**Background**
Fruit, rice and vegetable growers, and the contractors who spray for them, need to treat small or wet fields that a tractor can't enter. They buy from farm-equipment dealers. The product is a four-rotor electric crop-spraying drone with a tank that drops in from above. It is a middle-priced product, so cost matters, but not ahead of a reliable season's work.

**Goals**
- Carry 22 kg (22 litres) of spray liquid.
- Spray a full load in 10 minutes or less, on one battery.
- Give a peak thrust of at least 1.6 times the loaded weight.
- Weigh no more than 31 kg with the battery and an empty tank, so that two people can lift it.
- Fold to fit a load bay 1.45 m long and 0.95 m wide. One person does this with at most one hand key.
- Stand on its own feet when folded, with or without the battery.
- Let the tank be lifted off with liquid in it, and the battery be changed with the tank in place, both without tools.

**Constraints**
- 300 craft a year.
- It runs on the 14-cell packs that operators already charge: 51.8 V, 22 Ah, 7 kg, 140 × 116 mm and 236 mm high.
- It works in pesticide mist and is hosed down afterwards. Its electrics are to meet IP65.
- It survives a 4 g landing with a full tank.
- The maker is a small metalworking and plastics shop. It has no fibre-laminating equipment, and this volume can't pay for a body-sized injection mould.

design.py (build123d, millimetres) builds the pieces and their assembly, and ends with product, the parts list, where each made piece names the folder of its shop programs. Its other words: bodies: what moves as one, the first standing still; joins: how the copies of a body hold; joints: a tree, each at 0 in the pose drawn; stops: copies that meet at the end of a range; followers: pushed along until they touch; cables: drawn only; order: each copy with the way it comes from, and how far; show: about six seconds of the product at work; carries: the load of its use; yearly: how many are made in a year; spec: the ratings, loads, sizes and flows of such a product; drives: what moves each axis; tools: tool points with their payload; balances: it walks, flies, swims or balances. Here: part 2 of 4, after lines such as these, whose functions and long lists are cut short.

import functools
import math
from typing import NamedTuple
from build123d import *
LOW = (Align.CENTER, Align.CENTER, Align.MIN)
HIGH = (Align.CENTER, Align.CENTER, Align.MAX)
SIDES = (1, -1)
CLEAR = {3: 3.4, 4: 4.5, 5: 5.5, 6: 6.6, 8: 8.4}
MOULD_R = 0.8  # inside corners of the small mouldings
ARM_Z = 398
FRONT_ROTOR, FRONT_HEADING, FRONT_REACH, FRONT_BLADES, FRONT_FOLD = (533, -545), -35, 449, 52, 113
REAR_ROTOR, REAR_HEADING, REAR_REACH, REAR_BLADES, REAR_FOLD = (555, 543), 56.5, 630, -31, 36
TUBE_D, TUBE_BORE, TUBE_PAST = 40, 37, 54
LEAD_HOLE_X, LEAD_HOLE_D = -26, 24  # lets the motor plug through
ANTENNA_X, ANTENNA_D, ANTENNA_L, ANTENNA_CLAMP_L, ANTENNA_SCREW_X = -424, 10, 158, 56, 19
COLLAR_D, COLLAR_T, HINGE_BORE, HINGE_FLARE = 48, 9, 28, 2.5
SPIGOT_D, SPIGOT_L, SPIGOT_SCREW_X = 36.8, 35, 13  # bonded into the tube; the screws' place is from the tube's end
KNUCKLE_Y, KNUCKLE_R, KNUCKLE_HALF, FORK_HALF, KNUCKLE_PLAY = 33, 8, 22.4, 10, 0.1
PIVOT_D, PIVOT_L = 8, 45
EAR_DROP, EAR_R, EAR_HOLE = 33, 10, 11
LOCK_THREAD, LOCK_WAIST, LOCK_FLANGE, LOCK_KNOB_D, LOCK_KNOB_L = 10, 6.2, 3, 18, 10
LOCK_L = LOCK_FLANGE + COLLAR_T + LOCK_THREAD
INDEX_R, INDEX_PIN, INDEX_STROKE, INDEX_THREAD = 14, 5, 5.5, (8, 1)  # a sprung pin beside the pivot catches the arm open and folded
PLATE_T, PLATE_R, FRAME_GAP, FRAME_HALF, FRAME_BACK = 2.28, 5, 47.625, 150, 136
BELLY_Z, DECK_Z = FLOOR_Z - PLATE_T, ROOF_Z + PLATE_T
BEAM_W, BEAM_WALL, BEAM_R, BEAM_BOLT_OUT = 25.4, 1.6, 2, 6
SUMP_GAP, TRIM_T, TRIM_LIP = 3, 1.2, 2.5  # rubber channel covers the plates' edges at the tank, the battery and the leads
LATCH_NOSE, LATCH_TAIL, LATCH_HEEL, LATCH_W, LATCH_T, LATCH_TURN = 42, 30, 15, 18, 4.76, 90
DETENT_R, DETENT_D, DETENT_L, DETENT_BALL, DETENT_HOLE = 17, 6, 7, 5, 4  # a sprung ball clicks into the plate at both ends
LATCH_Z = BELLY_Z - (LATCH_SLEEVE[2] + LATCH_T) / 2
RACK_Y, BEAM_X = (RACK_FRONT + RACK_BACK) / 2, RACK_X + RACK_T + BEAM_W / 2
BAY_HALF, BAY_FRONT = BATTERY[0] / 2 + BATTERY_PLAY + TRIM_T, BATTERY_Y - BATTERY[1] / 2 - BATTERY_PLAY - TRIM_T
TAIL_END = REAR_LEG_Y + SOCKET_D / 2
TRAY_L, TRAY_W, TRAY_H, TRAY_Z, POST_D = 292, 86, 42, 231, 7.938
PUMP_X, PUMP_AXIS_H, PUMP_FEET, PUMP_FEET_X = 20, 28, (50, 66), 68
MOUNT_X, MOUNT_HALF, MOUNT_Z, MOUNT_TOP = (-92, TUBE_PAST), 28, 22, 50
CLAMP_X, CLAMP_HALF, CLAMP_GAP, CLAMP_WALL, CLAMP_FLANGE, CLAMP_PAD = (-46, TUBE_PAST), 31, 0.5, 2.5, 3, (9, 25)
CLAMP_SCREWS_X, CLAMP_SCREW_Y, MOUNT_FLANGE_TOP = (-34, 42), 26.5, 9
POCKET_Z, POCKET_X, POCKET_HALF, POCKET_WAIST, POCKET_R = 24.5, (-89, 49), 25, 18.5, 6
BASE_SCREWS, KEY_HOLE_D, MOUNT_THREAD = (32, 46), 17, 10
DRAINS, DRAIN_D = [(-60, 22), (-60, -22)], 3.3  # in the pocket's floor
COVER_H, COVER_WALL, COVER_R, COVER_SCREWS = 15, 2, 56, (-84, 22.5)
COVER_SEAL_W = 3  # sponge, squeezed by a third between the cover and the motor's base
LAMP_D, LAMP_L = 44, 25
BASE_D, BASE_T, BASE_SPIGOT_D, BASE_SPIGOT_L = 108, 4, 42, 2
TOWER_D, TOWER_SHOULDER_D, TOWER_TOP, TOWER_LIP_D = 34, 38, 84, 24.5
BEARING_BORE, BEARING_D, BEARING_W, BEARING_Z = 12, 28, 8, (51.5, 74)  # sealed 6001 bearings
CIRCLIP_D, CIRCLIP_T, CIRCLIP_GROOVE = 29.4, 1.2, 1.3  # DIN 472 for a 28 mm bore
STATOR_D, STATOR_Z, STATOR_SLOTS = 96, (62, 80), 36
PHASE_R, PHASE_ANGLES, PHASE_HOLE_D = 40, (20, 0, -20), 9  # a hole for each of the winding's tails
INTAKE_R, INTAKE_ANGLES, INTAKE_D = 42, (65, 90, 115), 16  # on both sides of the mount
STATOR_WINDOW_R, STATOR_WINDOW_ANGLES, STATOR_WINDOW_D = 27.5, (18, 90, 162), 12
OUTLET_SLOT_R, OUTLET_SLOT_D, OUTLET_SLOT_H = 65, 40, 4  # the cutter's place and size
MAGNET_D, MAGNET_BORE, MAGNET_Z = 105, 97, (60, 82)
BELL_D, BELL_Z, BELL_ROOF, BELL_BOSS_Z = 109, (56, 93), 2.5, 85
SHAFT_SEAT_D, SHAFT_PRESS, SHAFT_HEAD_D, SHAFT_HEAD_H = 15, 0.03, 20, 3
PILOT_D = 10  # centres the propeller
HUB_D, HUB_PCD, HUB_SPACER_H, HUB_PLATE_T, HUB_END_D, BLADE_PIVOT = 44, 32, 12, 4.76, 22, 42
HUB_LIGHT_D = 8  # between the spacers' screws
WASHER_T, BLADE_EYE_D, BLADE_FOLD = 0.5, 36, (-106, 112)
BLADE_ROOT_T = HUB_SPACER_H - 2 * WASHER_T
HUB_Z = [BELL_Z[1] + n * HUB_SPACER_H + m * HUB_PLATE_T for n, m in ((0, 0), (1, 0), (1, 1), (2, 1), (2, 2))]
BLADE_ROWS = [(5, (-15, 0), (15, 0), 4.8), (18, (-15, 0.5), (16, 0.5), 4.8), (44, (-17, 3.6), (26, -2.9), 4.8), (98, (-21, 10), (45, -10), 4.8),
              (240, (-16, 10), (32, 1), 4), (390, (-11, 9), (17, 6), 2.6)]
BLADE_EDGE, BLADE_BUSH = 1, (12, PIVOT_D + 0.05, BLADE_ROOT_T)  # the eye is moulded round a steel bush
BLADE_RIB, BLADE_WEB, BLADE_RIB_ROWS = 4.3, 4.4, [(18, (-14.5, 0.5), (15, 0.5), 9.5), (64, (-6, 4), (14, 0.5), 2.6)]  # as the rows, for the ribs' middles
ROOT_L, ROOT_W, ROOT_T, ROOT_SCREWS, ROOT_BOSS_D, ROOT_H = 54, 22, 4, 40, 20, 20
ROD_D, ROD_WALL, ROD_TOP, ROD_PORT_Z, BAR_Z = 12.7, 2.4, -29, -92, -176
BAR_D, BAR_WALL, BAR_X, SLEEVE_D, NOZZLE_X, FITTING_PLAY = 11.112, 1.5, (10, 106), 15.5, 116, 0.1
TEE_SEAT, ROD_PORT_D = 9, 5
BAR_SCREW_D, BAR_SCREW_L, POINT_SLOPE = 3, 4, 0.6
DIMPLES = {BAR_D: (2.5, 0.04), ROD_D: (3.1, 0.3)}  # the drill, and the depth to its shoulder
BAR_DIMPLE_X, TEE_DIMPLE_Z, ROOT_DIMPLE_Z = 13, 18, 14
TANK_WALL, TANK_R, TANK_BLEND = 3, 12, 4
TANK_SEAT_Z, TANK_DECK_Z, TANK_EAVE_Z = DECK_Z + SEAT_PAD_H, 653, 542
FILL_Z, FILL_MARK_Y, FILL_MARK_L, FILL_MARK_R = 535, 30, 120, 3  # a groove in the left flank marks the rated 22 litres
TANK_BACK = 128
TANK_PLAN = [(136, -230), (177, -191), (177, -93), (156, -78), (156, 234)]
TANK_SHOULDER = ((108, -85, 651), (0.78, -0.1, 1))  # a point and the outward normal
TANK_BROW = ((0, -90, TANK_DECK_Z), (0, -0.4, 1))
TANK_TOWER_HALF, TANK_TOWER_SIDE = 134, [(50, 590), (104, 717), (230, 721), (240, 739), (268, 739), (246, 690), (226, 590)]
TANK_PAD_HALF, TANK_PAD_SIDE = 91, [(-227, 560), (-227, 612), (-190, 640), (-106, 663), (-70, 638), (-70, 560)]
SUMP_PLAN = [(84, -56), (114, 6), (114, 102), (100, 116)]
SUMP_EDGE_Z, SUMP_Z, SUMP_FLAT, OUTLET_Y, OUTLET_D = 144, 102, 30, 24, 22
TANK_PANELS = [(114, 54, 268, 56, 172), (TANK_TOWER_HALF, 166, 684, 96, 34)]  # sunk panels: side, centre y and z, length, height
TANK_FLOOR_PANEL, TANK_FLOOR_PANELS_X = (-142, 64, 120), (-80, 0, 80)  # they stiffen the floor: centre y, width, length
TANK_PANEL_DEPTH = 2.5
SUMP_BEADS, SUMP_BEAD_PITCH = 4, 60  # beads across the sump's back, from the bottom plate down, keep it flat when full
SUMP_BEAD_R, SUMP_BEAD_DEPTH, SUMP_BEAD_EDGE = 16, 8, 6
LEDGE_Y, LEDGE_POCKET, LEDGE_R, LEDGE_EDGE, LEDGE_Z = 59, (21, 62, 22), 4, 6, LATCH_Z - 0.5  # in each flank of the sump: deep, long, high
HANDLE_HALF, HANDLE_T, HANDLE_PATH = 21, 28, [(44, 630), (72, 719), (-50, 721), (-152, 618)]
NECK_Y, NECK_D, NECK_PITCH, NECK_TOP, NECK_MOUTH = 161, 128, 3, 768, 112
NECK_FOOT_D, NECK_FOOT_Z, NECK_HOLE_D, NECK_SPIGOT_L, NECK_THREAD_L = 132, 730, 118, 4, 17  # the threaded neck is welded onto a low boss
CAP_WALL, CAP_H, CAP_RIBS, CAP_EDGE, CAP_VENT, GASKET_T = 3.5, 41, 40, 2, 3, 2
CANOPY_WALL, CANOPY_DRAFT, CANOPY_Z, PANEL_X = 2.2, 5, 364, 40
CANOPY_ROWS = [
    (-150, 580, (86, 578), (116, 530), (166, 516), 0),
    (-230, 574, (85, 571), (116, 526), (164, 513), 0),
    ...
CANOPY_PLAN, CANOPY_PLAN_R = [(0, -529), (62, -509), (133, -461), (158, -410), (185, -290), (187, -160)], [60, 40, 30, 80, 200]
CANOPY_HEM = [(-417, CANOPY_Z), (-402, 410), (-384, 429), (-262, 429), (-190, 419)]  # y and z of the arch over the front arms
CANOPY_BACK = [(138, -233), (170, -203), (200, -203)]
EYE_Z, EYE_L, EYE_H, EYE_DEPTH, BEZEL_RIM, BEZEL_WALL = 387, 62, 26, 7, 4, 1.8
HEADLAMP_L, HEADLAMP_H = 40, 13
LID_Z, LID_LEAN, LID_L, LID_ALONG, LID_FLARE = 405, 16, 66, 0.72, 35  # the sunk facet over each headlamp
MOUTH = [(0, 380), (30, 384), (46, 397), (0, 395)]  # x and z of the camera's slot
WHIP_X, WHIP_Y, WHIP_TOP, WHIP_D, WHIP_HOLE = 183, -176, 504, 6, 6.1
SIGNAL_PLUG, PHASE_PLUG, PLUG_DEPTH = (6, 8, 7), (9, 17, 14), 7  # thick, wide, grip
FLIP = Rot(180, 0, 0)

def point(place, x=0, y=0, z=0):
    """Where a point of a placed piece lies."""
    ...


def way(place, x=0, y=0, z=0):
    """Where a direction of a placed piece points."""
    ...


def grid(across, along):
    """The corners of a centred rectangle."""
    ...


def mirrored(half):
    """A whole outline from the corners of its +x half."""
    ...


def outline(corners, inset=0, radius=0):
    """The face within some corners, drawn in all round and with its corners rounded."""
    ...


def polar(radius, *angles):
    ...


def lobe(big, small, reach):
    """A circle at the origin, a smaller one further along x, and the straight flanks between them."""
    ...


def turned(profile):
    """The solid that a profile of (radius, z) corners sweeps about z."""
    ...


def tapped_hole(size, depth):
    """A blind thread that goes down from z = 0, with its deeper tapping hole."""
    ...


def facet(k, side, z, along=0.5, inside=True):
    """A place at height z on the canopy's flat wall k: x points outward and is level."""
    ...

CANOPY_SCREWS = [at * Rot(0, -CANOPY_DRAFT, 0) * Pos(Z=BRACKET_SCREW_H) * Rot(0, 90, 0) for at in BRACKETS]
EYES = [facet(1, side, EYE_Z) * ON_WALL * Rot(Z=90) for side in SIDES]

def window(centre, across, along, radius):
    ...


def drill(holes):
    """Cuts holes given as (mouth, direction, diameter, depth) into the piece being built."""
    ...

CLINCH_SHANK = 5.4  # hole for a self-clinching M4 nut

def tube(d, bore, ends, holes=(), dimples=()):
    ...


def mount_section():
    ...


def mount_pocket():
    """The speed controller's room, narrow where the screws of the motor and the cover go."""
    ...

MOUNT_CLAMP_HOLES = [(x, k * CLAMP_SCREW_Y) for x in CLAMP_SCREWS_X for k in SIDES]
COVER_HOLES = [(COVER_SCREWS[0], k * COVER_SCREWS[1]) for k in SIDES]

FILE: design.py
def make_motor_mount():
    with BuildPart() as mount:
        extrude(Plane.YZ.offset(MOUNT_X[0]) * mount_section(), MOUNT_X[1] - MOUNT_X[0], dir=(1, 0, 0))
        with Locations((CLAMP_X[0], 0, MOUNT_Z)):  # the controller's housing overhangs the clamp
            Box(100, 100, 50, align=(Align.MAX, Align.CENTER, Align.MAX), mode=Mode.SUBTRACT)
        extrude(Pos(Z=POCKET_Z) * mount_pocket(), MOUNT_TOP, dir=(0, 0, 1), mode=Mode.SUBTRACT)
        drill([((0, 0, MOUNT_TOP), (0, 0, -1), BASE_SPIGOT_D + 0.1, BASE_SPIGOT_L + 0.5), ((0, 0, POCKET_Z), (0, 0, -1), KEY_HOLE_D, POCKET_Z),
               ((LEAD_HOLE_X, 0, POCKET_Z), (0, 0, -1), LEAD_HOLE_D, POCKET_Z), *(((x, y, CLAMP_GAP), (0, 0, 1), 4, MOUNT_FLANGE_TOP + 1) for x, y in MOUNT_CLAMP_HOLES),
               *(((x, y, POCKET_Z), (0, 0, -1), DRAIN_D, POCKET_Z - MOUNT_Z + 1) for x, y in DRAINS)])
        for size, places in ((4, grid(*BASE_SCREWS)), (3, COVER_HOLES)):
            with Locations(*((x, y, MOUNT_TOP) for x, y in places)):
                add(tapped_hole(size, MOUNT_THREAD), mode=Mode.SUBTRACT)
    return mount.part


def cover_outline(inset):
    with BuildSketch() as plan:
        with Locations((MOUNT_X[0] + inset, 0)):
            Rectangle(-MOUNT_X[0] - 20, 2 * (MOUNT_HALF - inset), align=(Align.MIN, Align.CENTER))
        Circle(COVER_R + inset, mode=Mode.SUBTRACT)
        fillet(plan.vertices(), 3.5 - inset)
    return plan.face()


def make_controller_cover():
    """Covers the speed controller's capacitors; its rim lies on z = 0."""
    with BuildPart() as cover:
        extrude(cover_outline(0), COVER_H, dir=(0, 0, 1), taper=2)
        chamfer(cover.edges().group_by(Axis.Z)[-1], 1)
        extrude(cover_outline(COVER_WALL), COVER_H - COVER_WALL, dir=(0, 0, 1), taper=2, mode=Mode.SUBTRACT)
        fillet(cover.edges(Select.LAST).group_by(Axis.Z)[-1], MOULD_R)
        with Locations(*COVER_HOLES):
            Cone(3.6, 4.1, COVER_H - 1, align=LOW)
            Cone(CLEAR[3] / 2 + 0.15, CLEAR[3] / 2, COVER_H, align=LOW, mode=Mode.SUBTRACT)
    return cover.part


def make_cover_seal():
    """Shuts the slot between the cover and the motor's base."""
    with BuildPart() as seal:
        with BuildSketch():
            Circle(COVER_R)
            Circle(COVER_R - COVER_SEAL_W, mode=Mode.SUBTRACT)
            Rectangle(BASE_D, MOUNT_HALF + POCKET_HALF, align=(Align.MAX, Align.CENTER), mode=Mode.INTERSECT)
        extrude(amount=BASE_T)
    return seal.part


BASE_Z, BASE_TOP = MOUNT_TOP - BASE_SPIGOT_L, MOUNT_TOP + BASE_T
BEARING_TOP = BEARING_Z[1] + BEARING_W
PHASE_HOLES, INTAKES = polar(PHASE_R, *PHASE_ANGLES), [(x, k * y) for k in SIDES for x, y in polar(INTAKE_R, *INTAKE_ANGLES)]
# Profiles as (radius, z). The base's bore is the seat of two 6001 bearings, between a lip and a retaining ring.
BASE_UNDER = [(BASE_SPIGOT_D / 2 - 0.5, BASE_Z), (BASE_SPIGOT_D / 2, BASE_Z + 0.5), (BASE_SPIGOT_D / 2, MOUNT_TOP), (BASE_D / 2 - 0.5, MOUNT_TOP), (BASE_D / 2, MOUNT_TOP + 0.5), (BASE_D / 2, BASE_TOP)]
BASE_OVER = [(TOWER_D / 2 - 0.5, TOWER_TOP), (TOWER_D / 2, TOWER_TOP - 0.5), (TOWER_D / 2, STATOR_Z[0]), (TOWER_SHOULDER_D / 2, STATOR_Z[0]), (TOWER_SHOULDER_D / 2, BASE_TOP), (BASE_D / 2, BASE_TOP)]
BEARING_SEAT, JOURNAL_D = BEARING_D - 0.02, BEARING_BORE + 0.008  # N7 and k5
BASE_BORE = [(BEARING_SEAT / 2 + 0.5, BASE_Z), (BEARING_SEAT / 2, BASE_Z + 0.5), (BEARING_SEAT / 2, BEARING_TOP), (TOWER_LIP_D / 2, BEARING_TOP), (TOWER_LIP_D / 2, TOWER_TOP)]
BASE_DRILLING = [((x, y, BASE_TOP), (0, 0, -1), d, BASE_T + 6) for places, d in ((grid(*BASE_SCREWS), CLEAR[4]), (PHASE_HOLES, PHASE_HOLE_D), (INTAKES, INTAKE_D)) for x, y in places]


def make_motor_base():
    with BuildPart() as base:
        with BuildSketch(Plane.XZ):
            Polygon(*BASE_UNDER, *BASE_OVER[-2::-1], *BASE_BORE[::-1], align=None)
        revolve(axis=Axis.Z)
        with Locations((0, 0, BEARING_Z[0])):
            Cylinder(CIRCLIP_D / 2, CIRCLIP_GROOVE, align=HIGH, mode=Mode.SUBTRACT)
        drill(BASE_DRILLING)
    return base.part


BELL_UNDERSIDE = BELL_Z[1] - BELL_ROOF
BELL_OUT = [(BELL_D / 2 - 2, BELL_Z[1]), (BELL_D / 2, BELL_Z[1] - 2), (BELL_D / 2, BELL_Z[0])]
BELL_IN = [(MAGNET_D / 2 + 0.5, BELL_Z[0]), (MAGNET_D / 2, BELL_Z[0] + 0.5), (MAGNET_D / 2, MAGNET_Z[1]), (MAGNET_D / 2 - 1.5, MAGNET_Z[1]), (MAGNET_D / 2 - 1.5, BELL_BOSS_Z),
           (SHAFT_SEAT_D / 2, BELL_BOSS_Z), (SHAFT_SEAT_D / 2, BELL_Z[1])]
BELL_POCKETS, BELL_POCKET_D, BELL_POCKET_PCD = 8, 25, 76
HUB_HOLES = grid(HUB_PCD / math.sqrt(2), HUB_PCD / math.sqrt(2))


def make_motor_bell():
    with BuildPart() as bell:
        with BuildSketch(Plane.XZ):
            Polygon(*BELL_OUT, *BELL_IN, align=None)
        revolve(axis=Axis.Z)
        with BuildSketch(Plane.XY.offset(BELL_BOSS_Z)):  # the pockets leave eight spokes under the roof
            with PolarLocations(BELL_POCKET_PCD / 2, BELL_POCKETS):
                Circle(BELL_POCKET_D / 2)
        extrude(amount=BELL_UNDERSIDE - BELL_BOSS_Z, mode=Mode.SUBTRACT)
        with Locations((0, 0, BELL_UNDERSIDE)), PolarLocations(OUTLET_SLOT_R, BELL_POCKETS):
            Cylinder(OUTLET_SLOT_D / 2, OUTLET_SLOT_H, align=HIGH, mode=Mode.SUBTRACT)
        with Locations(*HUB_HOLES):
            Hole(2, 2 * BELL_Z[1])
    return bell.part


SHAFT_END, SHAFT_TOP, SHAFT_THREAD = BEARING_Z[0] + 0.3, BELL_Z[1] + SHAFT_HEAD_H, 11
SHAFT_OUT = [(JOURNAL_D / 2 - 0.5, SHAFT_END), (JOURNAL_D / 2, SHAFT_END + 0.5), (JOURNAL_D / 2, BEARING_TOP), (SHAFT_SEAT_D / 2 - 0.4, BEARING_TOP),
             ((SHAFT_SEAT_D + SHAFT_PRESS) / 2, BEARING_TOP + 1), ((SHAFT_SEAT_D + SHAFT_PRESS) / 2, BELL_Z[1]), (SHAFT_HEAD_D / 2, BELL_Z[1]), (SHAFT_HEAD_D / 2, SHAFT_TOP - 0.5), (SHAFT_HEAD_D / 2 - 0.5, SHAFT_TOP)]
PILOT_TOP = HUB_Z[2] - 0.5
PILOT_OUT = [(PILOT_D / 2 - 0.5, PILOT_TOP), (PILOT_D / 2, PILOT_TOP - 0.5), (PILOT_D / 2, SHAFT_TOP)]


def make_motor_shaft():
    with BuildPart() as shaft:
        with BuildSketch(Plane.XZ):
            Polygon((0, SHAFT_END), *SHAFT_OUT, *PILOT_OUT[::-1], (0, PILOT_TOP), align=None)
        revolve(axis=Axis.Z)
        with Locations(Pos(Z=SHAFT_END) * FLIP):
            add(tapped_hole(5, SHAFT_THREAD), mode=Mode.SUBTRACT)
    return shaft.part


BEARING_SPACER = (BEARING_D - 0.1, TOWER_LIP_D, BEARING_Z[1] - BEARING_Z[0] - BEARING_W)  # outside, bore, length
INNER_SPACER = (15.5, BEARING_BORE + 0.1, BEARING_SPACER[2])  # takes the shaft screw's pull, which would else go through the balls
HUB_SPACER = (HUB_D, SHAFT_HEAD_D + 0.05, HUB_SPACER_H)
RING_CHAMFER = 0.3


def ring(d, bore, length, edge=0):
    with BuildPart() as piece:
        Cylinder(d / 2, length, align=LOW)
        Hole(bore / 2)
        if edge:
            chamfer(piece.edges().filter_by(GeomType.CIRCLE), edge)
    return piece.part


def make_bearing_spacer():
    return ring(*BEARING_SPACER, RING_CHAMFER)


def make_inner_spacer():
    return ring(*INNER_SPACER, RING_CHAMFER)


HUB_SPACER_DRILLING = [((x, y, HUB_SPACER_H), (0, 0, -1), d, HUB_SPACER_H + 4) for places, d in ((HUB_HOLES, CLEAR[4]), (polar(HUB_PCD / 2, 0, 90, 180, 270), HUB_LIGHT_D)) for x, y in places]


def make_hub_spacer():
    with BuildPart() as spacer:
        add(ring(*HUB_SPACER, RING_CHAMFER))
        drill(HUB_SPACER_DRILLING)
    return spacer.part


def make_hub_plate():
    with BuildPart() as plate:
        with BuildSketch():
            with PolarLocations(0, 2):
                add(lobe(HUB_D / 2, HUB_END_D / 2, BLADE_PIVOT))
            Circle((PILOT_D + 0.03) / 2, mode=Mode.SUBTRACT)
            with Locations(*HUB_HOLES):
                Circle(CLEAR[4] / 2, mode=Mode.SUBTRACT)
            with GridLocations(2 * BLADE_PIVOT, 0, 2, 1):
                Circle((PIVOT_D + 0.03) / 2, mode=Mode.SUBTRACT)
        extrude(amount=HUB_PLATE_T)
    return plate.part


def blade_section(row, hand):
    """The aerofoil at one row, with narrow flats at both edges."""
    x, (y0, z0), (y1, z1), thick = row
    at = lambda chord, up: Vector(x, hand * (y0 + (y1 - y0) * chord), z0 + (z1 - z0) * chord + up)
    edge, camber = BLADE_EDGE / 2, 0.5 if x < 30 else 0.62 if x < 60 else 0.8
    skin = lambda share, k: [at(0, k * edge), *(at(c, k * (edge + (thick * share - edge) * f)) for c, f in ((0.1, 0.68), (0.33, 1), (0.68, 0.68))), at(1, k * edge)]
    upper, lower = skin(camber, 1), skin(1 - camber, -1)
    spline = lambda points: Edge.make_spline(points, parameters=[0, 0.14, 0.36, 0.68, 1])
    return Wire([spline(upper), Edge.make_line(upper[-1], lower[-1]), spline(lower), Edge.make_line(lower[0], upper[0])])


def rib_section(x, y, z, high):
    a, b = BLADE_RIB / 2, high / 2
    half = [(a - 0.3, -b), (a, -BLADE_EDGE), (a, BLADE_EDGE), (a - 0.3, b)]
    return Wire.make_polygon([(x, y + dy, z + dz) for dy, dz in mirrored(half)])


def blade(hand):
    """A blade along x from its pivot; hand 1 turns clockwise seen from above."""
    rib, bore, half, web = (BLADE_EYE_D - BLADE_RIB) / 2, BLADE_BUSH[0] / 2, BLADE_ROOT_T / 2, BLADE_WEB / 2
    upper = [(rib - 1, web), (bore + BLADE_RIB, web), (bore + BLADE_RIB - 0.3, half), (bore, half)]
    with BuildPart() as piece:
        add(Solid.make_loft([blade_section(row, hand) for row in BLADE_ROWS], ruled=True))
        add(turned([*((x, -z) for x, z in upper[::-1]), *upper]))
        revolve(Face(rib_section(0, rib, 0, BLADE_ROOT_T)), Axis.Z, 180)
        for n, side in enumerate((-hand, hand)):
            rows = [(x, hand * edges[n][0], edges[n][1], high) for x, *edges, high in BLADE_RIB_ROWS]
            add(Solid.make_loft([rib_section(*row) for row in ((0, side * rib, 0, BLADE_ROOT_T), *rows)], ruled=True))
        Hole(bore)
    return piece.part


def make_blade_bush():
    return ring(*BLADE_BUSH, RING_CHAMFER)


def make_blade_cw():
    return blade(1)


def make_blade_ccw():
    return blade(-1)


# ---- Spray bar ----

ROOT_SEAT = ROD_TOP + CLAMP_PAD[1]
ROOT_DRILLING = [((0, ROOT_BOSS_D / 2, ROOT_DIMPLE_Z), (0, -1, 0), BAR_SCREW_D, 5)]


def moulded_rod_root():
    """Holds the drop rod under the motor clamp. Its face lies on z = 0, and its socket points up."""
    bore = (ROD_D + FITTING_PLAY) / 2
    with BuildPart() as root:
        with BuildSketch():
            RectangleRounded(ROOT_L, ROOT_W, 8)
        extrude(amount=ROOT_T, taper=1)
        Cone(ROOT_BOSS_D / 2, ROOT_BOSS_D / 2 - 0.6, ROOT_H, align=LOW)
        fillet(root.edges(Select.NEW), MOULD_R)
        with BuildSketch(Plane.XZ):
            Polygon((-15, 1), (15, 1), (15, ROOT_T), (8, ROOT_H - 5), (-8, ROOT_H - 5), (-15, ROOT_T), align=None)
        extrude(amount=1.2, both=True)
        add(turned([(0, -ROOT_SEAT), (bore, -ROOT_SEAT), (bore + 0.15, ROOT_H - 0.6), (bore + 0.7, ROOT_H), (0, ROOT_H)]), mode=Mode.SUBTRACT)
        with GridLocations(ROOT_SCREWS, 0, 2, 1):
            Cone(CLEAR[4] / 2, CLEAR[4] / 2 + 0.1, ROOT_T, align=LOW, mode=Mode.SUBTRACT)
    return root.part


def make_rod_root():
    with BuildPart() as root:
        add(moulded_rod_root())
        drill(ROOT_DRILLING)
    return root.part


def dimple(x, d, angle):
    """A drill point's seat for a set screw in a tube along x, so many degrees round from +z toward +y."""
    (z, y), = polar(1, angle)
    return ((x, y * d / 2, z * d / 2), (0, -y, -z), *DIMPLES[d])


ROD_PLUG_T = 1  # the flange of the plug in its top
ROD_ENDS = (BAR_Z + TEE_SEAT, ROD_TOP - ROD_PLUG_T)
ROD_DRILLING = [((ROD_PORT_Z, 0, ROD_D / 2), (0, 0, -1), ROD_PORT_D, ROD_WALL + 2)]
# One rod serves all four arms: the tee's screw, which faces astern, finds its own dimple on each
ROD_DIMPLES = [dimple(-CLAMP_PAD[1] - ROOT_DIMPLE_Z, ROD_D, -90),
               *(dimple(BAR_Z + TEE_DIMPLE_Z, ROD_D, side * (90 + heading)) for side in SIDES for heading in (FRONT_HEADING, REAR_HEADING))]
BAR_DIMPLES = [dimple(x, BAR_D, 0) for x in (BAR_X[0] + BAR_DIMPLE_X, BAR_X[1] - BAR_DIMPLE_X)]


def make_drop_rod():
    """Carries the bar and feeds it; drawn along x, with the hose's tapped port toward +z."""
    return tube(ROD_D, ROD_D - 2 * ROD_WALL, ROD_ENDS, ROD_DRILLING, ROD_DIMPLES)


def make_spray_tube():
    return tube(BAR_D, BAR_D - 2 * BAR_WALL, BAR_X, dimples=BAR_DIMPLES)


# ---- Tank ----

@functools.cache
def tank_cores():
    """The tank's blocks, each smaller all round by the radius of its edges."""
    r = TANK_R
    with BuildPart() as body:
        extrude(Pos(Z=TANK_SEAT_Z + r) * outline(mirrored(TANK_PLAN), r), TANK_DECK_Z - TANK_SEAT_Z - 2 * r, dir=(0, 0, 1))
        (x, y, z), (nx, ny, nz) = TANK_SHOULDER
        for at, normal in (TANK_BROW, *(((side * x, y, z), (side * nx, ny, nz)) for side in SIDES)):
            split(bisect_by=Plane(at, z_dir=normal).offset(-r), keep=Keep.BOTTOM)
        with Locations((0, TANK_BACK - r, TANK_EAVE_Z + r)):  # room for the battery
            Box(400, 200, 200, align=(Align.CENTER, Align.MIN, Align.MAX), mode=Mode.SUBTRACT)
    with BuildPart() as sump:
        extrude(Pos(Z=SUMP_Z + r) * outline(mirrored(SUMP_PLAN), r), TANK_SEAT_Z - SUMP_Z + 40, dir=(0, 0, 1))
        half, front, back = SUMP_PLAN[1][0], SUMP_PLAN[0][1], SUMP_PLAN[-1][1]
        for dx, dy, reach in ((1, 0, half), (-1, 0, half), (0, -1, OUTLET_Y - front), (0, 1, back - OUTLET_Y)):
            slope = (SUMP_EDGE_Z - SUMP_Z) / (reach - SUMP_FLAT)
            split(bisect_by=Plane((dx * SUMP_FLAT, OUTLET_Y + dy * SUMP_FLAT, SUMP_Z), z_dir=(dx * slope, dy * slope, -1)).offset(-r), keep=Keep.BOTTOM)
    cores = [body.part, sump.part]
    for side, half in ((TANK_TOWER_SIDE, TANK_TOWER_HALF), (TANK_PAD_SIDE, TANK_PAD_HALF)):
        with BuildPart() as block:
            extrude(Plane.YZ * outline(side, r), half - r, both=True)
        cores.append(block.part)
    with BuildPart() as handle:
        with BuildSketch(Plane.YZ):
            with BuildLine():
                FilletPolyline(*HANDLE_PATH, radius=HANDLE_T / 2 + 6)
                offset(amount=HANDLE_T / 2 - r, side=Side.BOTH, kind=Kind.ARC)
            make_face()
        extrude(amount=HANDLE_HALF - r, both=True)
    return [*cores, handle.part]


def grown(core, by):
    with BuildPart() as block:
        add(core)
        offset(amount=by, kind=Kind.ARC)
    return block.part


@functools.cache
def tank_body(wall=0.0):
    """The tank as its mould shapes it, solid; with a wall, the room inside."""
    body, lower, *blocks = (grown(core, TANK_R - wall) for core in tank_cores())
    deep, long, high = LEDGE_POCKET
    with BuildPart() as pocket:
        Box(2 * (deep + wall), long + 2 * wall, high + 2 * wall)
        fillet(pocket.edges(), LEDGE_R + wall)
    with BuildPart() as sump:
        add(lower)
        with Locations(*((side * SUMP_PLAN[1][0], LEDGE_Y, LEDGE_Z + high / 2) for side in SIDES)):
            add(pocket.part, mode=Mode.SUBTRACT)
        fillet(sump.edges(Select.NEW), LEDGE_EDGE - wall)
        with Locations(*((0, SUMP_PLAN[-1][1] + SUMP_BEAD_R - SUMP_BEAD_DEPTH, BELLY_Z + PLATE_T / 2 - i * SUMP_BEAD_PITCH) for i in range(SUMP_BEADS))):
            Cylinder(SUMP_BEAD_R + wall, 2 * SUMP_PLAN[1][0], rotation=(0, 90, 0), mode=Mode.SUBTRACT)
        fillet(sump.edges(Select.NEW), SUMP_BEAD_EDGE - wall)
    foot, top, shift = NECK_FOOT_D / 2 - wall, NECK_FOOT_Z - wall, wall * math.tan(math.radians(22.5))
    boss = Pos(0, NECK_Y) * turned([(0, TANK_DECK_Z), (foot, TANK_DECK_Z), (foot, top - 1), (foot - 1, top), (0, top)])
    panels = [(Plane((side * x, y, z), x_dir=(0, 1, 0), z_dir=(side, 0, 0)), length, high) for x, y, z, length, high in TANK_PANELS for side in SIDES]
    panels += [(Plane((x, TANK_FLOOR_PANEL[0], TANK_SEAT_Z), x_dir=(1, 0, 0), z_dir=(0, 0, -1)), *TANK_FLOOR_PANEL[1:]) for x in TANK_FLOOR_PANELS_X]
    with BuildPart() as tank:
        add(body)
        fillet(tank.edges().filter_by(lambda edge: edge.is_interior), TANK_BLEND + wall)
        for block in (sump.part, *blocks, boss):
            add(block)
            fillet(tank.edges(Select.NEW), TANK_BLEND + wall)
        for plane, length, high in panels:
            with BuildSketch(plane.offset(-TANK_PANEL_DEPTH - wall)):
                RectangleRounded(length - 8 + 2 * shift, high - 8 + 2 * shift, 5 + shift)
            extrude(amount=TANK_PANEL_DEPTH + 0.5, taper=-45, mode=Mode.SUBTRACT)
        with BuildSketch(mode=Mode.PRIVATE) as mark:
            SlotCenterToCenter(FILL_MARK_L, 2 * (FILL_MARK_R + wall), rotation=90)
            split(bisect_by=Plane.YZ)
        with Locations((TANK_PLAN[-1][0] + FILL_MARK_R / 2, FILL_MARK_Y, FILL_Z)):
            add(revolve(mark.sketch_local, Axis.Y, mode=Mode.PRIVATE), mode=Mode.SUBTRACT)
    return tank.part


TANK_OPENINGS = [((0, NECK_Y, NECK_FOOT_Z), (0, 0, -1), NECK_HOLE_D, 4), ((0, OUTLET_Y, SUMP_Z), (0, 0, 1), OUTLET_D, 12)]


def make_tank():
    outside, room = tank_body(), tank_body(TANK_WALL)
    with BuildPart() as tank:
        add(outside)
        add(room, mode=Mode.SUBTRACT)
        drill(TANK_OPENINGS)
    return tank.part


NECK_H, NECK_ROOT = NECK_TOP - NECK_FOOT_Z, NECK_D - 2 * NECK_PITCH
NECK_OUT = [(NECK_ROOT / 2 - 0.5, NECK_H), (NECK_ROOT / 2, NECK_H - 0.5), (NECK_ROOT / 2, NECK_H - 2), (NECK_D / 2, NECK_H - 5), (NECK_D / 2, NECK_H - NECK_THREAD_L), (NECK_ROOT / 2, NECK_H - NECK_THREAD_L), (NECK_ROOT / 2, 2), (NECK_D / 2, 2), (NECK_D / 2, 0)]
NECK_SPIGOT = [(NECK_HOLE_D / 2 - 0.7, -NECK_SPIGOT_L), (NECK_HOLE_D / 2 - 0.1, 0.6 - NECK_SPIGOT_L), (NECK_HOLE_D / 2 - 0.1, 0)]


def make_filler_neck():
    """Its flange lies on z = 0, where it is spin-welded to the tank."""
    return turned([(NECK_MOUTH / 2, NECK_H), *NECK_OUT, *NECK_SPIGOT[::-1], (NECK_MOUTH / 2, -NECK_SPIGOT_L)])


CAP_ROOF = CAP_H - CAP_WALL
CAP_THREAD, CAP_SEAT_D = (CAP_ROOF - 19, CAP_ROOF - 1.5 * NECK_PITCH), 124.6


def make_tank_cap():
    """Its rim lies on z = 0. The thread is cut after moulding, and the hole in the middle takes the vent valve, which lets air in and out."""
    bore, r = NECK_D / 2, NECK_D / 2 + CAP_WALL
    with BuildPart() as cap:
        with BuildSketch(Plane.XZ) as profile:
            Polygon((CAP_VENT / 2, CAP_ROOF), (CAP_SEAT_D / 2, CAP_ROOF), (CAP_SEAT_D / 2 + 0.05, CAP_THREAD[1]), (bore, CAP_THREAD[1]), (bore, CAP_THREAD[0]),
                    (bore + 0.4, 1), (bore + 1.2, 0), (r + 0.8, 0), (r, CAP_H), (CAP_VENT / 2, CAP_H), align=None)
            fillet(profile.vertices().group_by(Axis.Y)[-1].sort_by(Axis.X)[-1], CAP_WALL + CAP_EDGE)
            fillet(profile.vertices().sort_by_distance((CAP_SEAT_D / 2, CAP_ROOF))[0], MOULD_R)
        revolve(axis=Axis.Z)
        with BuildSketch():
            with PolarLocations(r + 0.2, CAP_RIBS):
                Rectangle(4, 3.6)
        extrude(amount=CAP_H - 8, taper=1.8)
    return cap.part


GASKET = (CAP_SEAT_D + 1, NECK_MOUTH, GASKET_T + 1)  # outside, bore, free thickness: closed-cell sponge, which a hand squeezes by a third


def make_cap_gasket():
    return ring(*GASKET)


# ---- Canopy ----

def hood_points(row):
    """Half of the outline across the hood, from the crown outward: centre panel, its step, and the flank."""
    _, crown, (hx, hz), (vx, vz), (sx, sz), step = row
    arch = lambda x, lift=0: (x, crown + lift - (crown - hz) * (x / hx) ** 2)
    return [arch(0, step), arch(PANEL_X, step), arch(PANEL_X + 5), arch(hx - 20), arch(hx - 7), (hx + 4, hz - 0.12 * (hz - vz)), ((hx + vx) / 2, hz - 0.54 * (hz - vz)),
            (vx, vz), ((vx + sx) / 2, (vz + sz) / 2 + 1), (sx, sz), (sx + 15, sz - 20), (sx + 28, sz - 52), (sx + 46, sz - 104)]


def hood_section(k, wall):
    """The outline across the hood at row k; with a wall, that of its inside."""
    rows = [CANOPY_ROWS[min(max(k + n, 0), len(CANOPY_ROWS) - 1)] for n in (0, -1, 1)]
    here, aft, fore = ([Vector(x, row[0], z) for x, z in hood_points(row)] for row in rows)
    right = []
    for i, spot in enumerate(here):
        across = Vector(1, 0, 0) if i < 3 else here[min(i + 1, len(here) - 1)] - here[i - 1]
        normal = across.cross(aft[i] - fore[i]).normalized()
        right.append(spot - Vector(normal.X, 0, normal.Z) * (wall / (1 - normal.Y ** 2)))
    right.append(Vector(right[-1].X, rows[0][0], 150))
    left = [Vector(-p.X, p.Y, p.Z) for p in right]
    with BuildLine() as section:
        Spline(left[1], right[0], right[1])
        Line(right[1], right[2])
        Spline(*right[2:-1])
        Polyline(right[-2], right[-1], left[-1], left[-2])
        Spline(*left[-2:1:-1])
        Line(left[2], left[1])
    return section.wire()


CANOPY_SKIRT = 20  # the body runs on below the trim line


@functools.cache
def canopy_body(wall=0.0):
    """The hood within its drafted wall; with a wall, the room inside, which is the forming tool."""
    draft = math.radians(CANOPY_DRAFT)
    grown = CANOPY_SKIRT * math.tan(draft) - wall / math.cos(draft)
    with BuildPart() as body:
        with BuildSketch(Plane.XY.offset(CANOPY_Z - CANOPY_SKIRT)) as rim:
            add(outline(mirrored(CANOPY_PLAN), -grown))
            for (x, y), r in zip(CANOPY_PLAN, CANOPY_PLAN_R):
                fillet([min(rim.vertices(), key=lambda v: math.hypot(v.X - side * x, v.Y - y)) for side in (SIDES if x else (1,))], r + grown)
        extrude(amount=250, taper=CANOPY_DRAFT)
        add(Solid.make_loft([hood_section(k, wall) for k in range(len(CANOPY_ROWS))]), mode=Mode.INTERSECT)
        (flare, out), = polar(60, LID_FLARE)
        scoop = outline([(0, -LID_L / 2), (out, -LID_L / 2 - flare), (out, LID_L / 2 + flare), (0, LID_L / 2)], inset=-wall)
        for side in SIDES:
            extrude(facet(1, side, LID_Z, LID_ALONG, inside=False) * Rot(0, -LID_LEAN, 0) * scoop, 90, both=True, mode=Mode.SUBTRACT)
    return body.part


def eye_outline(length, high, radius):
    """The pointed shape of a headlamp."""
    a, b = length / 2, high / 2
    return outline([(a, b * 0.45), (a * 0.62, b), (-a * 0.62, b), (-a, b * 0.45), (-a * 0.55, -b), (a * 0.55, -b)], radius=radius)


def canopy_trim():
    """What is routed away after forming: seen from the side, from above and from the front."""
    with BuildSketch() as arch:
        add(outline([(-600, 300), (-600, CANOPY_Z), *CANOPY_HEM, (-100, CANOPY_HEM[-1][1]), (-100, 300)]))
        fillet([v for v in arch.vertices() if any(abs(v.X - y) + abs(v.Y - z) < 0.1 for y, z in CANOPY_HEM[1:3])], 20)
    with BuildSketch() as back:
        add(outline(mirrored([*CANOPY_BACK, (CANOPY_BACK[-1][0], -100)])))
        fillet(back.vertices().group_by(Axis.Y)[0], 14)
    return arch.face(), back.face(), outline([*MOUTH, *((-x, z) for x, z in MOUTH[-2:0:-1])], radius=2)


def make_canopy():
    outside, room = canopy_body(), canopy_body(CANOPY_WALL)
    arch, back, mouth = canopy_trim()
    with BuildPart() as canopy:
        add(outside)
        extrude(Plane.YZ * arch, 250, both=True, mode=Mode.SUBTRACT)
        extrude(Pos(Z=CANOPY_Z) * back, 250, dir=(0, 0, 1), mode=Mode.SUBTRACT)
        add(room, mode=Mode.SUBTRACT)
        extrude(Plane.XZ.offset(490) * mouth, 60, dir=(0, -1, 0), mode=Mode.SUBTRACT)
        for eye in EYES:
            extrude(eye * eye_outline(EYE_L, EYE_H, 3), 8, both=True, mode=Mode.SUBTRACT)
        drill([(point(at, z=CANOPY_WALL), way(at, z=-1), CLEAR[4], 4) for at in CANOPY_SCREWS])
    return canopy.part


def make_lamp_bezel():
    """The sunk surround of a headlamp. Its rim's face lies on z = 0, and its cup points up."""
    with BuildPart() as bezel:
        with BuildSketch():
            offset(eye_outline(EYE_L, EYE_H, 3), BEZEL_RIM)
        extrude(amount=BEZEL_WALL, taper=2)
        with BuildSketch():
            offset(eye_outline(EYE_L, EYE_H, 3), BEZEL_WALL)
        extrude(amount=EYE_DEPTH + BEZEL_WALL, taper=12)
        fillet(bezel.edges(Select.NEW), MOULD_R)
        extrude(eye_outline(EYE_L, EYE_H, 3), EYE_DEPTH, dir=(0, 0, 1), taper=12, mode=Mode.SUBTRACT)
        fillet(bezel.edges(Select.LAST).group_by(Axis.Z)[-1], MOULD_R)
        extrude(Pos(Z=EYE_DEPTH) * eye_outline(HEADLAMP_L + 0.2, HEADLAMP_H + 0.2, 1.5), BEZEL_WALL, dir=(0, 0, 1), mode=Mode.SUBTRACT)
    return bezel.part


# ---- Bought parts ----

CAP_HEADS = {3: (5.5, 3, 2.5), 4: (7, 4, 3), 5: (8.5, 5, 4), 6: (10, 6, 5)}  # ISO 4762: across, high, key
BUTTON_HEADS = {3: (5.7, 1.65, 2), 4: (7.6, 2.2, 2.5), 5: (9.5, 2.75, 3), 6: (10.5, 3.3, 4)}  # ISO 7380

LOCK_NUTS = {3: (5.5, 2.4, 4), 4: (7, 3.2, 5), 5: (8, 4.7, 6.2), 6: (10, 5.2, 7)}  # ISO 10511: across flats, hexagon, high


def keyed(profile, key, top, depth):
    """A turned screw with a hexagon socket in its head."""
    with BuildPart() as screw:
        add(turned(profile))
        with BuildSketch(Plane.XY.offset(top)):
            RegularPolygon(key / 2, 6, major_radius=False)
        extrude(amount=-depth, mode=Mode.SUBTRACT)
    return screw.part


def shank(d, length):
    return [(0, -length), (0.38 * d, -length), (d / 2, 0.12 * d - length), (d / 2, 0)]


def cap_screw(d, length):
    across, high, key = CAP_HEADS[d]
    return keyed([*shank(d, length), (across / 2, 0), (across / 2, 0.9 * high), (0.45 * across, high), (0, high)], key, high, 0.55 * high)


def button_screw(d, length):
    across, high, key = BUTTON_HEADS[d]
    return keyed([*shank(d, length), (across / 2, 0), (across / 2, 0.15 * high), (0.45 * across, 0.4 * high), (0.35 * across, 0.75 * high), (0.21 * across, high), (0, high)], key, high, 0.6 * high)


def hexagon_bolt(length):
    """ISO 4017, M4: a flat spanner reaches its head under the tank."""
    with BuildPart() as bolt:
        with BuildSketch():
            RegularPolygon(3.5, 6, major_radius=False)
        extrude(amount=2.8)
        add(turned([*shank(4, length), (0, 0)]))
    return bolt.part


def sunk_screw(length):
    """ISO 10642, M4."""
    return keyed([(0, -length), (1.5, -length), (2, 0.5 - length), (2, -2.48), (4.48, 0), (0, 0)], 2.5, 0, 1.5)


SHOULDER_THREAD, BLADE_SCREW_L = 11, 20


def shoulder_screw(length):
    """ISO 7379, 8 mm with an M6 end."""
    end = -length - SHOULDER_THREAD
    return keyed([(0, end), (2.4, end), (3, end + 0.6), (3, -length), (3.7, -length), (3.99, 0.3 - length), (3.99, 0), (6.5, 0), (6.5, 5), (6, 5.5), (0, 5.5)], 4, 5.5, 3.3)


def set_screw(d, length):
    """ISO 4026; its top lies on z = 0."""
    return keyed([*shank(d, length), (0, 0)], d / 2, 0, 2)


def point_screw(d, length):
    """ISO 4027, with a cone point; its top lies on z = 0."""
    return keyed([(0, -length), (d / 2, POINT_SLOPE * d / 2 - length), (d / 2, 0), (0, 0)], d / 2, 0, 2)


def make_circlip():
    with BuildPart() as clip:
        with BuildSketch():
            Circle(CIRCLIP_D / 2)
            with Locations((0.6, 0)):
                Circle(CIRCLIP_D / 2 - 2.3, mode=Mode.SUBTRACT)
            Rectangle(CIRCLIP_D, 7, align=(Align.MIN, Align.CENTER), mode=Mode.SUBTRACT)
            with GridLocations(0, 9.4, 1, 2), Locations((11.2, 0)):
                Circle(2.3)
                Circle(1, mode=Mode.SUBTRACT)
        extrude(amount=CIRCLIP_T)
    return clip.part


def lock_nut(d):
    across, hexagon, high = LOCK_NUTS[d]
    with BuildPart() as nut:
        with BuildSketch():
            RegularPolygon(across / 2, 6, major_radius=False)
        extrude(amount=hexagon)
        with Locations((0, 0, hexagon)):
            Cone(0.47 * across, 0.4 * across, high - hexagon, align=LOW)
        Hole(d / 2)
    return nut.part


def make_clinch_nut():
    return turned([(2, -0.9), (CLINCH_SHANK / 2, -0.9), (CLINCH_SHANK / 2, 0), (3.95, 0), (3.95, 2), (2, 2)])


def make_lock_screw():
    """Run in by the fingers, and tightened to 8 N m with a key. Its serrated face locks it, and its waist keeps it in the retainer."""
    r, waist = LOCK_KNOB_D / 2, LOCK_THREAD - LOCK_L
    with BuildPart() as screw:
        add(keyed([*shank(8, LOCK_L)[:-1], (4, waist), (LOCK_WAIST / 2, waist), (LOCK_WAIST / 2, 0), (r - 1, 0), (r, 1), (r, LOCK_KNOB_L - 1), (r - 1, LOCK_KNOB_L), (0, LOCK_KNOB_L)], 6, LOCK_KNOB_L, 5))
        with PolarLocations(r + 0.8, 12):
            Cylinder(1.6, LOCK_KNOB_L, align=LOW, mode=Mode.SUBTRACT)
    return screw.part


def ear_bush(flange_d, flange_t, bore):
    """A steel bush that is pressed into an ear from behind; its flange stands on z = 0, and bore is its inner profile from the top down."""
    r, end = EAR_HOLE / 2, 0.2 - COLLAR_T
    return turned([(bore[-1][0], end), (r - 0.4, end), (r, end + 0.6), (r, 0), (flange_d / 2, 0), (flange_d / 2, flange_t), *bore])


def make_lock_retainer():
    lip, bore = LOCK_WAIST / 2 + 0.15, CLEAR[8] / 2
    return ear_bush(16, LOCK_FLANGE, [(lip, LOCK_FLANGE), (lip, LOCK_FLANGE / 2), (bore, LOCK_FLANGE / 2)])


def make_lock_insert():
    return ear_bush(15, LOCK_FLANGE / 2, [(4, LOCK_FLANGE / 2)])


INDEX_IN, INDEX_OUT = KNUCKLE_HALF - FORK_HALF - 0.4, 12  # the plunger's body, in and outside the cheek


def make_index_plunger():
    """Its hexagon stands on z = 0; the spring is inside."""
    r, pin = INDEX_THREAD[0] / 2, INDEX_PIN / 2 + 0.03
    with BuildPart() as body:
        with BuildSketch():
            RegularPolygon(5, 6, major_radius=False)
        extrude(amount=4)
        add(turned([(0, -INDEX_IN), (r - 0.5, -INDEX_IN), (r, 0.5 - INDEX_IN), (r, INDEX_OUT), (0, INDEX_OUT)]))
        Hole(pin)
        Cylinder(pin + 0.7, 2 + INDEX_STROKE, align=LOW, mode=Mode.SUBTRACT)
    return body.part


def make_index_pin():
    """The plunger's pin with its collar and its knob."""
    r, tip, top = INDEX_PIN / 2 - 0.02, -INDEX_IN - INDEX_STROKE, INDEX_OUT + 10
    return turned([(0, tip), (r - 0.6, tip), (r, tip + 0.8), (r, 0), (r + 0.6, 0), (r + 0.6, 2), (r, 2), (r, INDEX_OUT), (4.5, INDEX_OUT), (4.5, top - 6), (8, top - 3), (8, top - 1), (7, top), (0, top)])


DETENT_SINK = DETENT_BALL / 2 - math.sqrt(DETENT_BALL ** 2 - DETENT_HOLE ** 2) / 2  # how far the ball enters its hole
DETENT_BALL_Z = BELLY_Z + DETENT_SINK - DETENT_BALL / 2


def make_detent_sleeve():
    """The ball plunger's body; its mouth lies on z = 0, and the spring is inside."""
    r, bore, floor = DETENT_D / 2, DETENT_BALL / 2 + 0.05, DETENT_BALL_Z - LATCH_Z - LATCH_T - DETENT_BALL / 2 - DETENT_SINK - 0.2
    return turned([(0, -DETENT_L), (r, -DETENT_L), (r, -0.3), (r - 0.3, 0), (bore - 0.4, 0), (bore, -0.5), (bore, floor), (0, floor)])


def dowel(d, length):
    """ISO 2338."""
    return turned([(0, 0), (0.4 * d, 0), (d / 2, 0.1 * d), (d / 2, length - 0.1 * d), (0.4 * d, length), (0, length)])


def make_stator():
    """Laminations, potted windings and their carrier, with windows for the base's screws and the cooling air."""
    (z0, z1), r, hub = STATOR_Z, STATOR_D / 2, TOWER_D / 2 + 0.02
    with BuildPart() as stator:
        add(turned([(hub, z0), (hub + 4, z0), (hub + 4, z0 + 7), (34, z0 + 7), (34, z0), (36, z0), (37, z0 - 4), (r - 3, z0 - 4), (r - 2, z0), (r, z0),
                    (r, z1), (r - 2, z1), (r - 3, z1 + 3), (37, z1 + 3), (36, z1), (34, z1), (34, z1 - 7), (hub + 4, z1 - 7), (hub + 4, z1), (hub, z1)]))
        with Locations((0, 0, z0)), PolarLocations(r, STATOR_SLOTS):
            Box(3, 2, z1 - z0, align=LOW, mode=Mode.SUBTRACT)
        drill([((x, y, z1), (0, 0, -1), 9, z1 - z0) for x, y in grid(*BASE_SCREWS)])
        drill([((x, k * y, z1), (0, 0, -1), STATOR_WINDOW_D, z1 - z0) for k in SIDES for x, y in polar(STATOR_WINDOW_R, *STATOR_WINDOW_ANGLES)])
    return stator.part


def make_magnet_ring():
    with BuildPart() as rotor:
        with Locations((0, 0, MAGNET_Z[0])):
            add(ring(MAGNET_D - 0.04, MAGNET_BORE, MAGNET_Z[1] - MAGNET_Z[0]))
            with PolarLocations(MAGNET_BORE / 2, 42):
                Box(4, 1, MAGNET_Z[1] - MAGNET_Z[0], align=LOW, mode=Mode.SUBTRACT)
    return rotor.part


ESC_X, ESC_HALF, ESC_TOP = (-86, -12), 18, 42
PHASE_SOCKET = Pos(ESC_X[1], 13.2, 33.2) * Rot(0, 90, 0) * Rot(Z=-90)  # beside the way to the shaft's screw
LAMP_SOCKET = Pos(LEAD_HOLE_X + 6.5, 0, POCKET_Z) * FLIP


def make_speed_controller():
    """Its supply and signal leads leave its underside, beside the socket for the lamp."""
    with BuildPart() as esc:
        with BuildSketch(Plane.XY.offset(POCKET_Z)) as plan:
            with Locations((sum(ESC_X) / 2, 0)):
                Rectangle(ESC_X[1] - ESC_X[0], 2 * ESC_HALF)
            fillet(plan.vertices().group_by(Axis.X)[0], 6)
        extrude(amount=ESC_TOP - POCKET_Z)
        sockets(PHASE_PLUG, PHASE_SOCKET)
        sockets(SIGNAL_PLUG, LAMP_SOCKET)
        with Locations(*((-74, k * 8.5, ESC_TOP) for k in SIDES)):
            Cylinder(8, 19, align=LOW)
    return esc.part


def make_position_lamp():
    """Plugs the end of an arm tube; its lens points along z."""
    with BuildPart() as lamp:
        Cylinder(LAMP_D / 2, LAMP_L - 2, align=LOW)
        fillet(lamp.edges().sort_by(Axis.Z)[-1], 9)
        with PolarLocations(LAMP_D / 2 + 0.6, 16):
            Cylinder(1.6, LAMP_L, align=LOW, mode=Mode.SUBTRACT)
        Cylinder(LAMP_D / 4, LAMP_L, align=LOW)
        add(turned([(0, 0), (SPIGOT_D / 2, 0), (SPIGOT_D / 2, -13), (SPIGOT_D / 2 - 1, -14), (0, -14)]))
    return lamp.part


def make_rod_antenna():
    r = ANTENNA_D / 2
    return turned([(0, -5), (2.5, -5), (2.5, 0), (r + 0.5, 0), (r + 0.5, 14), (r, 16), (r, ANTENNA_L - 2), (r - 2, ANTENNA_L), (0, ANTENNA_L)])


def make_whip_antenna():
    """Its elbow base stands on x = 0."""
    reach = WHIP_X - BEAM_X - BEAM_W / 2
    with BuildPart() as whip:
        with BuildLine():
            FilletPolyline((-4, 0, 0), (reach, 0, 0), (reach, 0, WHIP_TOP - ARM_Z), radius=8)
        with BuildSketch(Plane.YZ.offset(-4)):
            Circle(WHIP_D / 2)
        sweep()
        with Locations(Rot(0, 90, 0)):
            Cylinder(5.5, 12, align=LOW)
    return whip.part


SPRAY_BORE = 6
BAR_SCREW_TOP, ROD_SCREW_TOP = (d / 2 - rim - POINT_SLOPE * across / 2 + BAR_SCREW_L for d, (across, rim) in DIMPLES.items())
TEE_SCREWS = [*(Pos(k * (BAR_X[0] + BAR_DIMPLE_X), 0, BAR_SCREW_TOP) for k in SIDES), Pos(0, ROD_SCREW_TOP, TEE_DIMPLE_Z) * Rot(-90, 0, 0)]
NOZZLE_SCREW = Pos(BAR_X[1] - BAR_DIMPLE_X - NOZZLE_X, 0, BAR_SCREW_TOP)


def screw_bosses(places):
    """Adds a tapped boss for each set screw to the fitting being built."""
    for at in places:
        with Locations(at):
            Cylinder(3.5, BAR_SCREW_L, align=HIGH)
            Cylinder(BAR_SCREW_D / 2, BAR_SCREW_L + 1, align=HIGH, mode=Mode.SUBTRACT)


def make_spray_tee():
    """Tee with a diaphragm anti-drip valve under it; the bar lies along x."""
    with BuildPart() as tee:
        Cylinder(SLEEVE_D / 2, 56, rotation=(0, 90, 0))
        add(turned([(0, -37), (9, -37), (13.5, -33), (13.5, -17), (10, -15), (10, -4), (8.5, -2), (8.5, 22), (0, 22)]))
        screw_bosses(TEE_SCREWS)
        drill([((0, 0, 22), (0, 0, -1), ROD_D + FITTING_PLAY, 22 - TEE_SEAT), ((0, 0, 22), (0, 0, -1), SPRAY_BORE, 25), ((28, 0, 0), (-1, 0, 0), SPRAY_BORE, 56),
               *(((k * 28, 0, 0), (-k, 0, 0), BAR_D + FITTING_PLAY, 28 - BAR_X[0]) for k in SIDES)])
    return tee.part


def make_nozzle_body():
    """The elbow on a bar's end; its spout is at x = 0."""
    with BuildPart() as body:
        with Locations((-8, 0, 0)):
            Cylinder(SLEEVE_D / 2, 38, rotation=(0, 90, 0))
        Cylinder(7, 24, align=HIGH)
        screw_bosses([NOZZLE_SCREW])
        drill([((-27, 0, 0), (1, 0, 0), BAR_D + FITTING_PLAY, 27 + BAR_X[1] - NOZZLE_X), ((-27, 0, 0), (1, 0, 0), SPRAY_BORE, 31), ((0, 0, -24), (0, 0, 1), SPRAY_BORE, 24)])
    return body.part


def make_nozzle_cap():
    """Winged quarter-turn cap with its flat-fan tip."""
    with BuildPart() as cap:
        add(turned([(0.5, -40), (5, -40), (7, -35), (12, -34), (14.5, -30), (14.5, -13), (12.5, -10), (7, -10), (7, -24), (2.5, -24), (2.5, -37), (0.5, -38.5)]))
        with BuildSketch(Plane.XZ):
            add([outline([(k * 12, -14), (k * 23, -19), (k * 23, -33), (k * 12, -31)], radius=2) for k in SIDES])
        extrude(amount=2.5, both=True)
    return cap.part


BARB_TILT, BARB_THREAD = 40, 3.5


def make_hose_barb():
    """An angled barb that swivels on its threaded foot, whose shoulder lies on z = 0."""
    with BuildPart() as barb:
        Cylinder(ROD_PORT_D / 2, BARB_THREAD, align=HIGH)
        with BuildSketch():
            RegularPolygon(4, 6, major_radius=False)
        extrude(amount=2.5)
        with Locations((0, 0, 4)):
            Sphere(3.4)
        with Locations(Pos(Z=4) * Rot(0, 90 - BARB_TILT, 0)):
            Cylinder(2.4, 11, align=LOW)
            Cylinder(1.4, 11, align=LOW, mode=Mode.SUBTRACT)
        drill([((0, 0, -BARB_THREAD), (0, 0, 1), 3, BARB_THREAD + 5)])
    return barb.part


PUMP_L, PUMP_HEAD_L, PUMP_D, PUMP_PORT_D, PUMP_OUTLETS, PUMP_OUTLET_H = 123, 58, 50, 10.5, (14, 30), 42
PUMP_FOOT_T, SUCTION_BARB_D, SUCTION_BORE = 4, 9, 6.5  # the barbs take 12 x 8 hose


def make_pump():
    """Brushless diaphragm pump along x, from its inlet face; its axis is at z = 0."""
    foot = -PUMP_AXIS_H
    with BuildPart() as pump:
        with BuildSketch(Plane.YZ):
            RectangleRounded(PUMP_D, PUMP_D + 2, 8)
        extrude(amount=PUMP_HEAD_L)
        with BuildSketch(Plane.YZ.offset(PUMP_HEAD_L)):
            Circle(PUMP_D / 2)
        extrude(amount=PUMP_L - PUMP_HEAD_L)
        with Locations((PUMP_FEET_X - PUMP_X, 0, foot)):
            Box(PUMP_FEET[0] + 12, PUMP_FEET[1] + 10, PUMP_FOOT_T, align=LOW)
        with Locations(*((x, 0, 0) for x in PUMP_OUTLETS)):
            Cylinder(5, PUMP_OUTLET_H, align=LOW)
        with Locations(Rot(0, -90, 0)):
            Cylinder(PUMP_PORT_D / 2, 10, align=LOW)
        drill([((PUMP_FEET_X - PUMP_X + x, y, foot), (0, 0, 1), CLEAR[4], PUMP_FOOT_T + 1) for x, y in grid(*PUMP_FEET)])
        drill([((-10, 0, 0), (1, 0, 0), 7, 44), *(((x, 0, PUMP_OUTLET_H), (0, 0, -1), 4, PUMP_OUTLET_H) for x in PUMP_OUTLETS)])
        add(pump_rotor(0.1), mode=Mode.SUBTRACT)
    return pump.part


def pump_rotor(play=0.0):
    with BuildPart() as rotor:
        with BuildSketch():
            Polygon((44 - play, 0), (44 - play, 4 + play), (72 - play, 4 + play), (72 - play, 20 + play), (112 + play, 20 + play), (112 + play, 4 + play), (PUMP_L + play, 4 + play), (PUMP_L + play, 0), align=None)
        revolve(axis=Axis.X)
    return rotor.part


METER_INLET, METER_HALF, GAUGE_PORT_D = TRAY_W / 2 - 6, 18, 8


def make_flow_meter():
    """Turbine meter that takes the suction hose at +y and feeds both pumps."""
    with BuildPart() as meter:
        with BuildSketch():
            RectangleRounded(2 * PUMP_X, 2 * METER_HALF, 6)
        extrude(amount=16, both=True)
        with Locations(Rot(-90, 0, 0)):
            Cylinder(SUCTION_BARB_D / 2, METER_INLET, align=LOW)
        drill([((PUMP_X, 0, 0), (-1, 0, 0), 7, 2 * PUMP_X), ((0, METER_INLET, 0), (0, -1, 0), SUCTION_BORE, METER_INLET), *(((k * PUMP_X, 0, 0), (-k, 0, 0), PUMP_PORT_D - PLUG_GRIP, 10) for k in SIDES)])
        drill([((0, -METER_HALF, 0), (0, 1, 0), GAUGE_PORT_D - PLUG_GRIP, 8), ((0, -METER_HALF, 0), (0, 1, 0), 2, METER_HALF)])
    return meter.part


def make_level_sensor():
    """Reads the tank's level as the head in the suction line while the pumps stand; its stem points to -z."""
    return turned([(0, -8), (GAUGE_PORT_D / 2 - 0.5, -8), (GAUGE_PORT_D / 2, -7.5), (GAUGE_PORT_D / 2, 0), (9, 0), (9, 11), (8, 12), (0, 12)])


def grommet(hole, wall, bore):
    """A rubber bush that fills a hole in a wall standing on z = 0."""
    r = hole / 2
    return turned([(bore / 2, -1.5), (r + 2, -1.5), (r + 2, 0), (r, 0), (r, wall), (r + 1.5, wall), (r, wall + 1.5), (bore / 2, wall + 1.5)])


RUBBER_GRIP = 0.5  # by which a rubber plug or bush is larger than its hole
DUCT_X, DUCT_PITCH = -4, 11  # both battery leads lie in the right beam, one over the other, clear of the bolts


def beam_plug(leads):
    """Closes a beam's end, round the battery leads if it has them; its flange stands on z = 0."""
    with BuildPart() as piece:
        add(case(BEAM_W - 0.6, FRAME_GAP - 0.6, 2, 2))
        Box(BEAM_W - 2 * BEAM_WALL + RUBBER_GRIP, FRAME_GAP - 2 * BEAM_WALL + RUBBER_GRIP, 6, align=HIGH)
        if leads:
            with Locations((DUCT_X, 0)), GridLocations(0, DUCT_PITCH, 1, 2):
                Hole(5)
    return piece.part


def make_hinge_liner():
    """Lets the leads slide through a hinge half, and round its flared mouth when the arm is folded; drawn in that half's place."""
    end, r = -COLLAR_T - SPIGOT_L - 1, (HINGE_BORE + PLUG_GRIP) / 2
    with BuildPart() as liner:
        with BuildSketch(Plane.XZ) as profile:
            Polygon((r - 1.5, end), (r, end), (r, end + 8), (r - 0.6, end + 9), (r - 0.6, -18), (r, -17),  # its waist clears the tips of the tube's screws
                    (r, -HINGE_FLARE + PLUG_GRIP / 2), (HINGE_BORE / 2 + HINGE_FLARE - 0.1, -0.1), (r - 1.5, -0.1), align=None)
            inner = profile.vertices().group_by(Axis.X)[0].sort_by(Axis.Y)
            fillet(inner[-1], 3.2)
            fillet(profile.vertices().sort_by_distance(inner[0])[0], 0.8)
        revolve(axis=Axis.Z)
    return liner.part


def make_rod_plug():
    """Shuts a drop rod's top; its flange stands on z = 0, shut in under the rod's root."""
    r, flange = (ROD_D + 2 * RUBBER_GRIP) / 2 - ROD_WALL, ROD_D / 2 - 0.3
    return turned([(0, -8), (r - 1, -8), (r, -6.5), (r, 0), (flange, 0), (flange, ROD_PLUG_T), (0, ROD_PLUG_T)])


def make_stub_bush():
    """Guards a stub's inner end; its flange stands on z = 0."""
    r, bore = (TUBE_BORE + PLUG_GRIP) / 2, TUBE_BORE / 2 - 1.2
    return turned([(bore, -5), (r - 0.4, -5), (r, -4.4), (r, 0), (TUBE_D / 2, 0), (TUBE_D / 2, 2), (bore + 1.5, 2), (bore, 0.5)])


def edge_trim(opening):
    """Rubber channel round an opening in a frame plate, which stands on z = 0."""
    with BuildPart() as trim:
        with BuildSketch(Plane.XY.offset(-TRIM_T)):
            offset(opening, TRIM_LIP)
            add(offset(opening, -TRIM_T, mode=Mode.PRIVATE), mode=Mode.SUBTRACT)
        extrude(amount=PLATE_T + 2 * TRIM_T)
        with BuildSketch():
            offset(opening, 2 * TRIM_LIP)
            add(opening, mode=Mode.SUBTRACT)
        extrude(amount=PLATE_T, mode=Mode.SUBTRACT)
    return trim.part


def make_bay_trim():
    """Guides the battery between the horns."""
    with BuildPart() as trim:
        add(edge_trim(window((0, TAIL_END), 2 * BAY_HALF, 2 * (TAIL_END - BAY_FRONT), PLATE_R)))
        split(bisect_by=Plane.XZ.offset(PLATE_R - TAIL_END))
    return trim.part


LEAD_LINER_L = 11


def make_lead_liner():
    """Lines the way from the tube up to the speed controller."""
    return ring(LEAD_HOLE_D + RUBBER_GRIP, LEAD_HOLE_D - 1.6, LEAD_LINER_L)
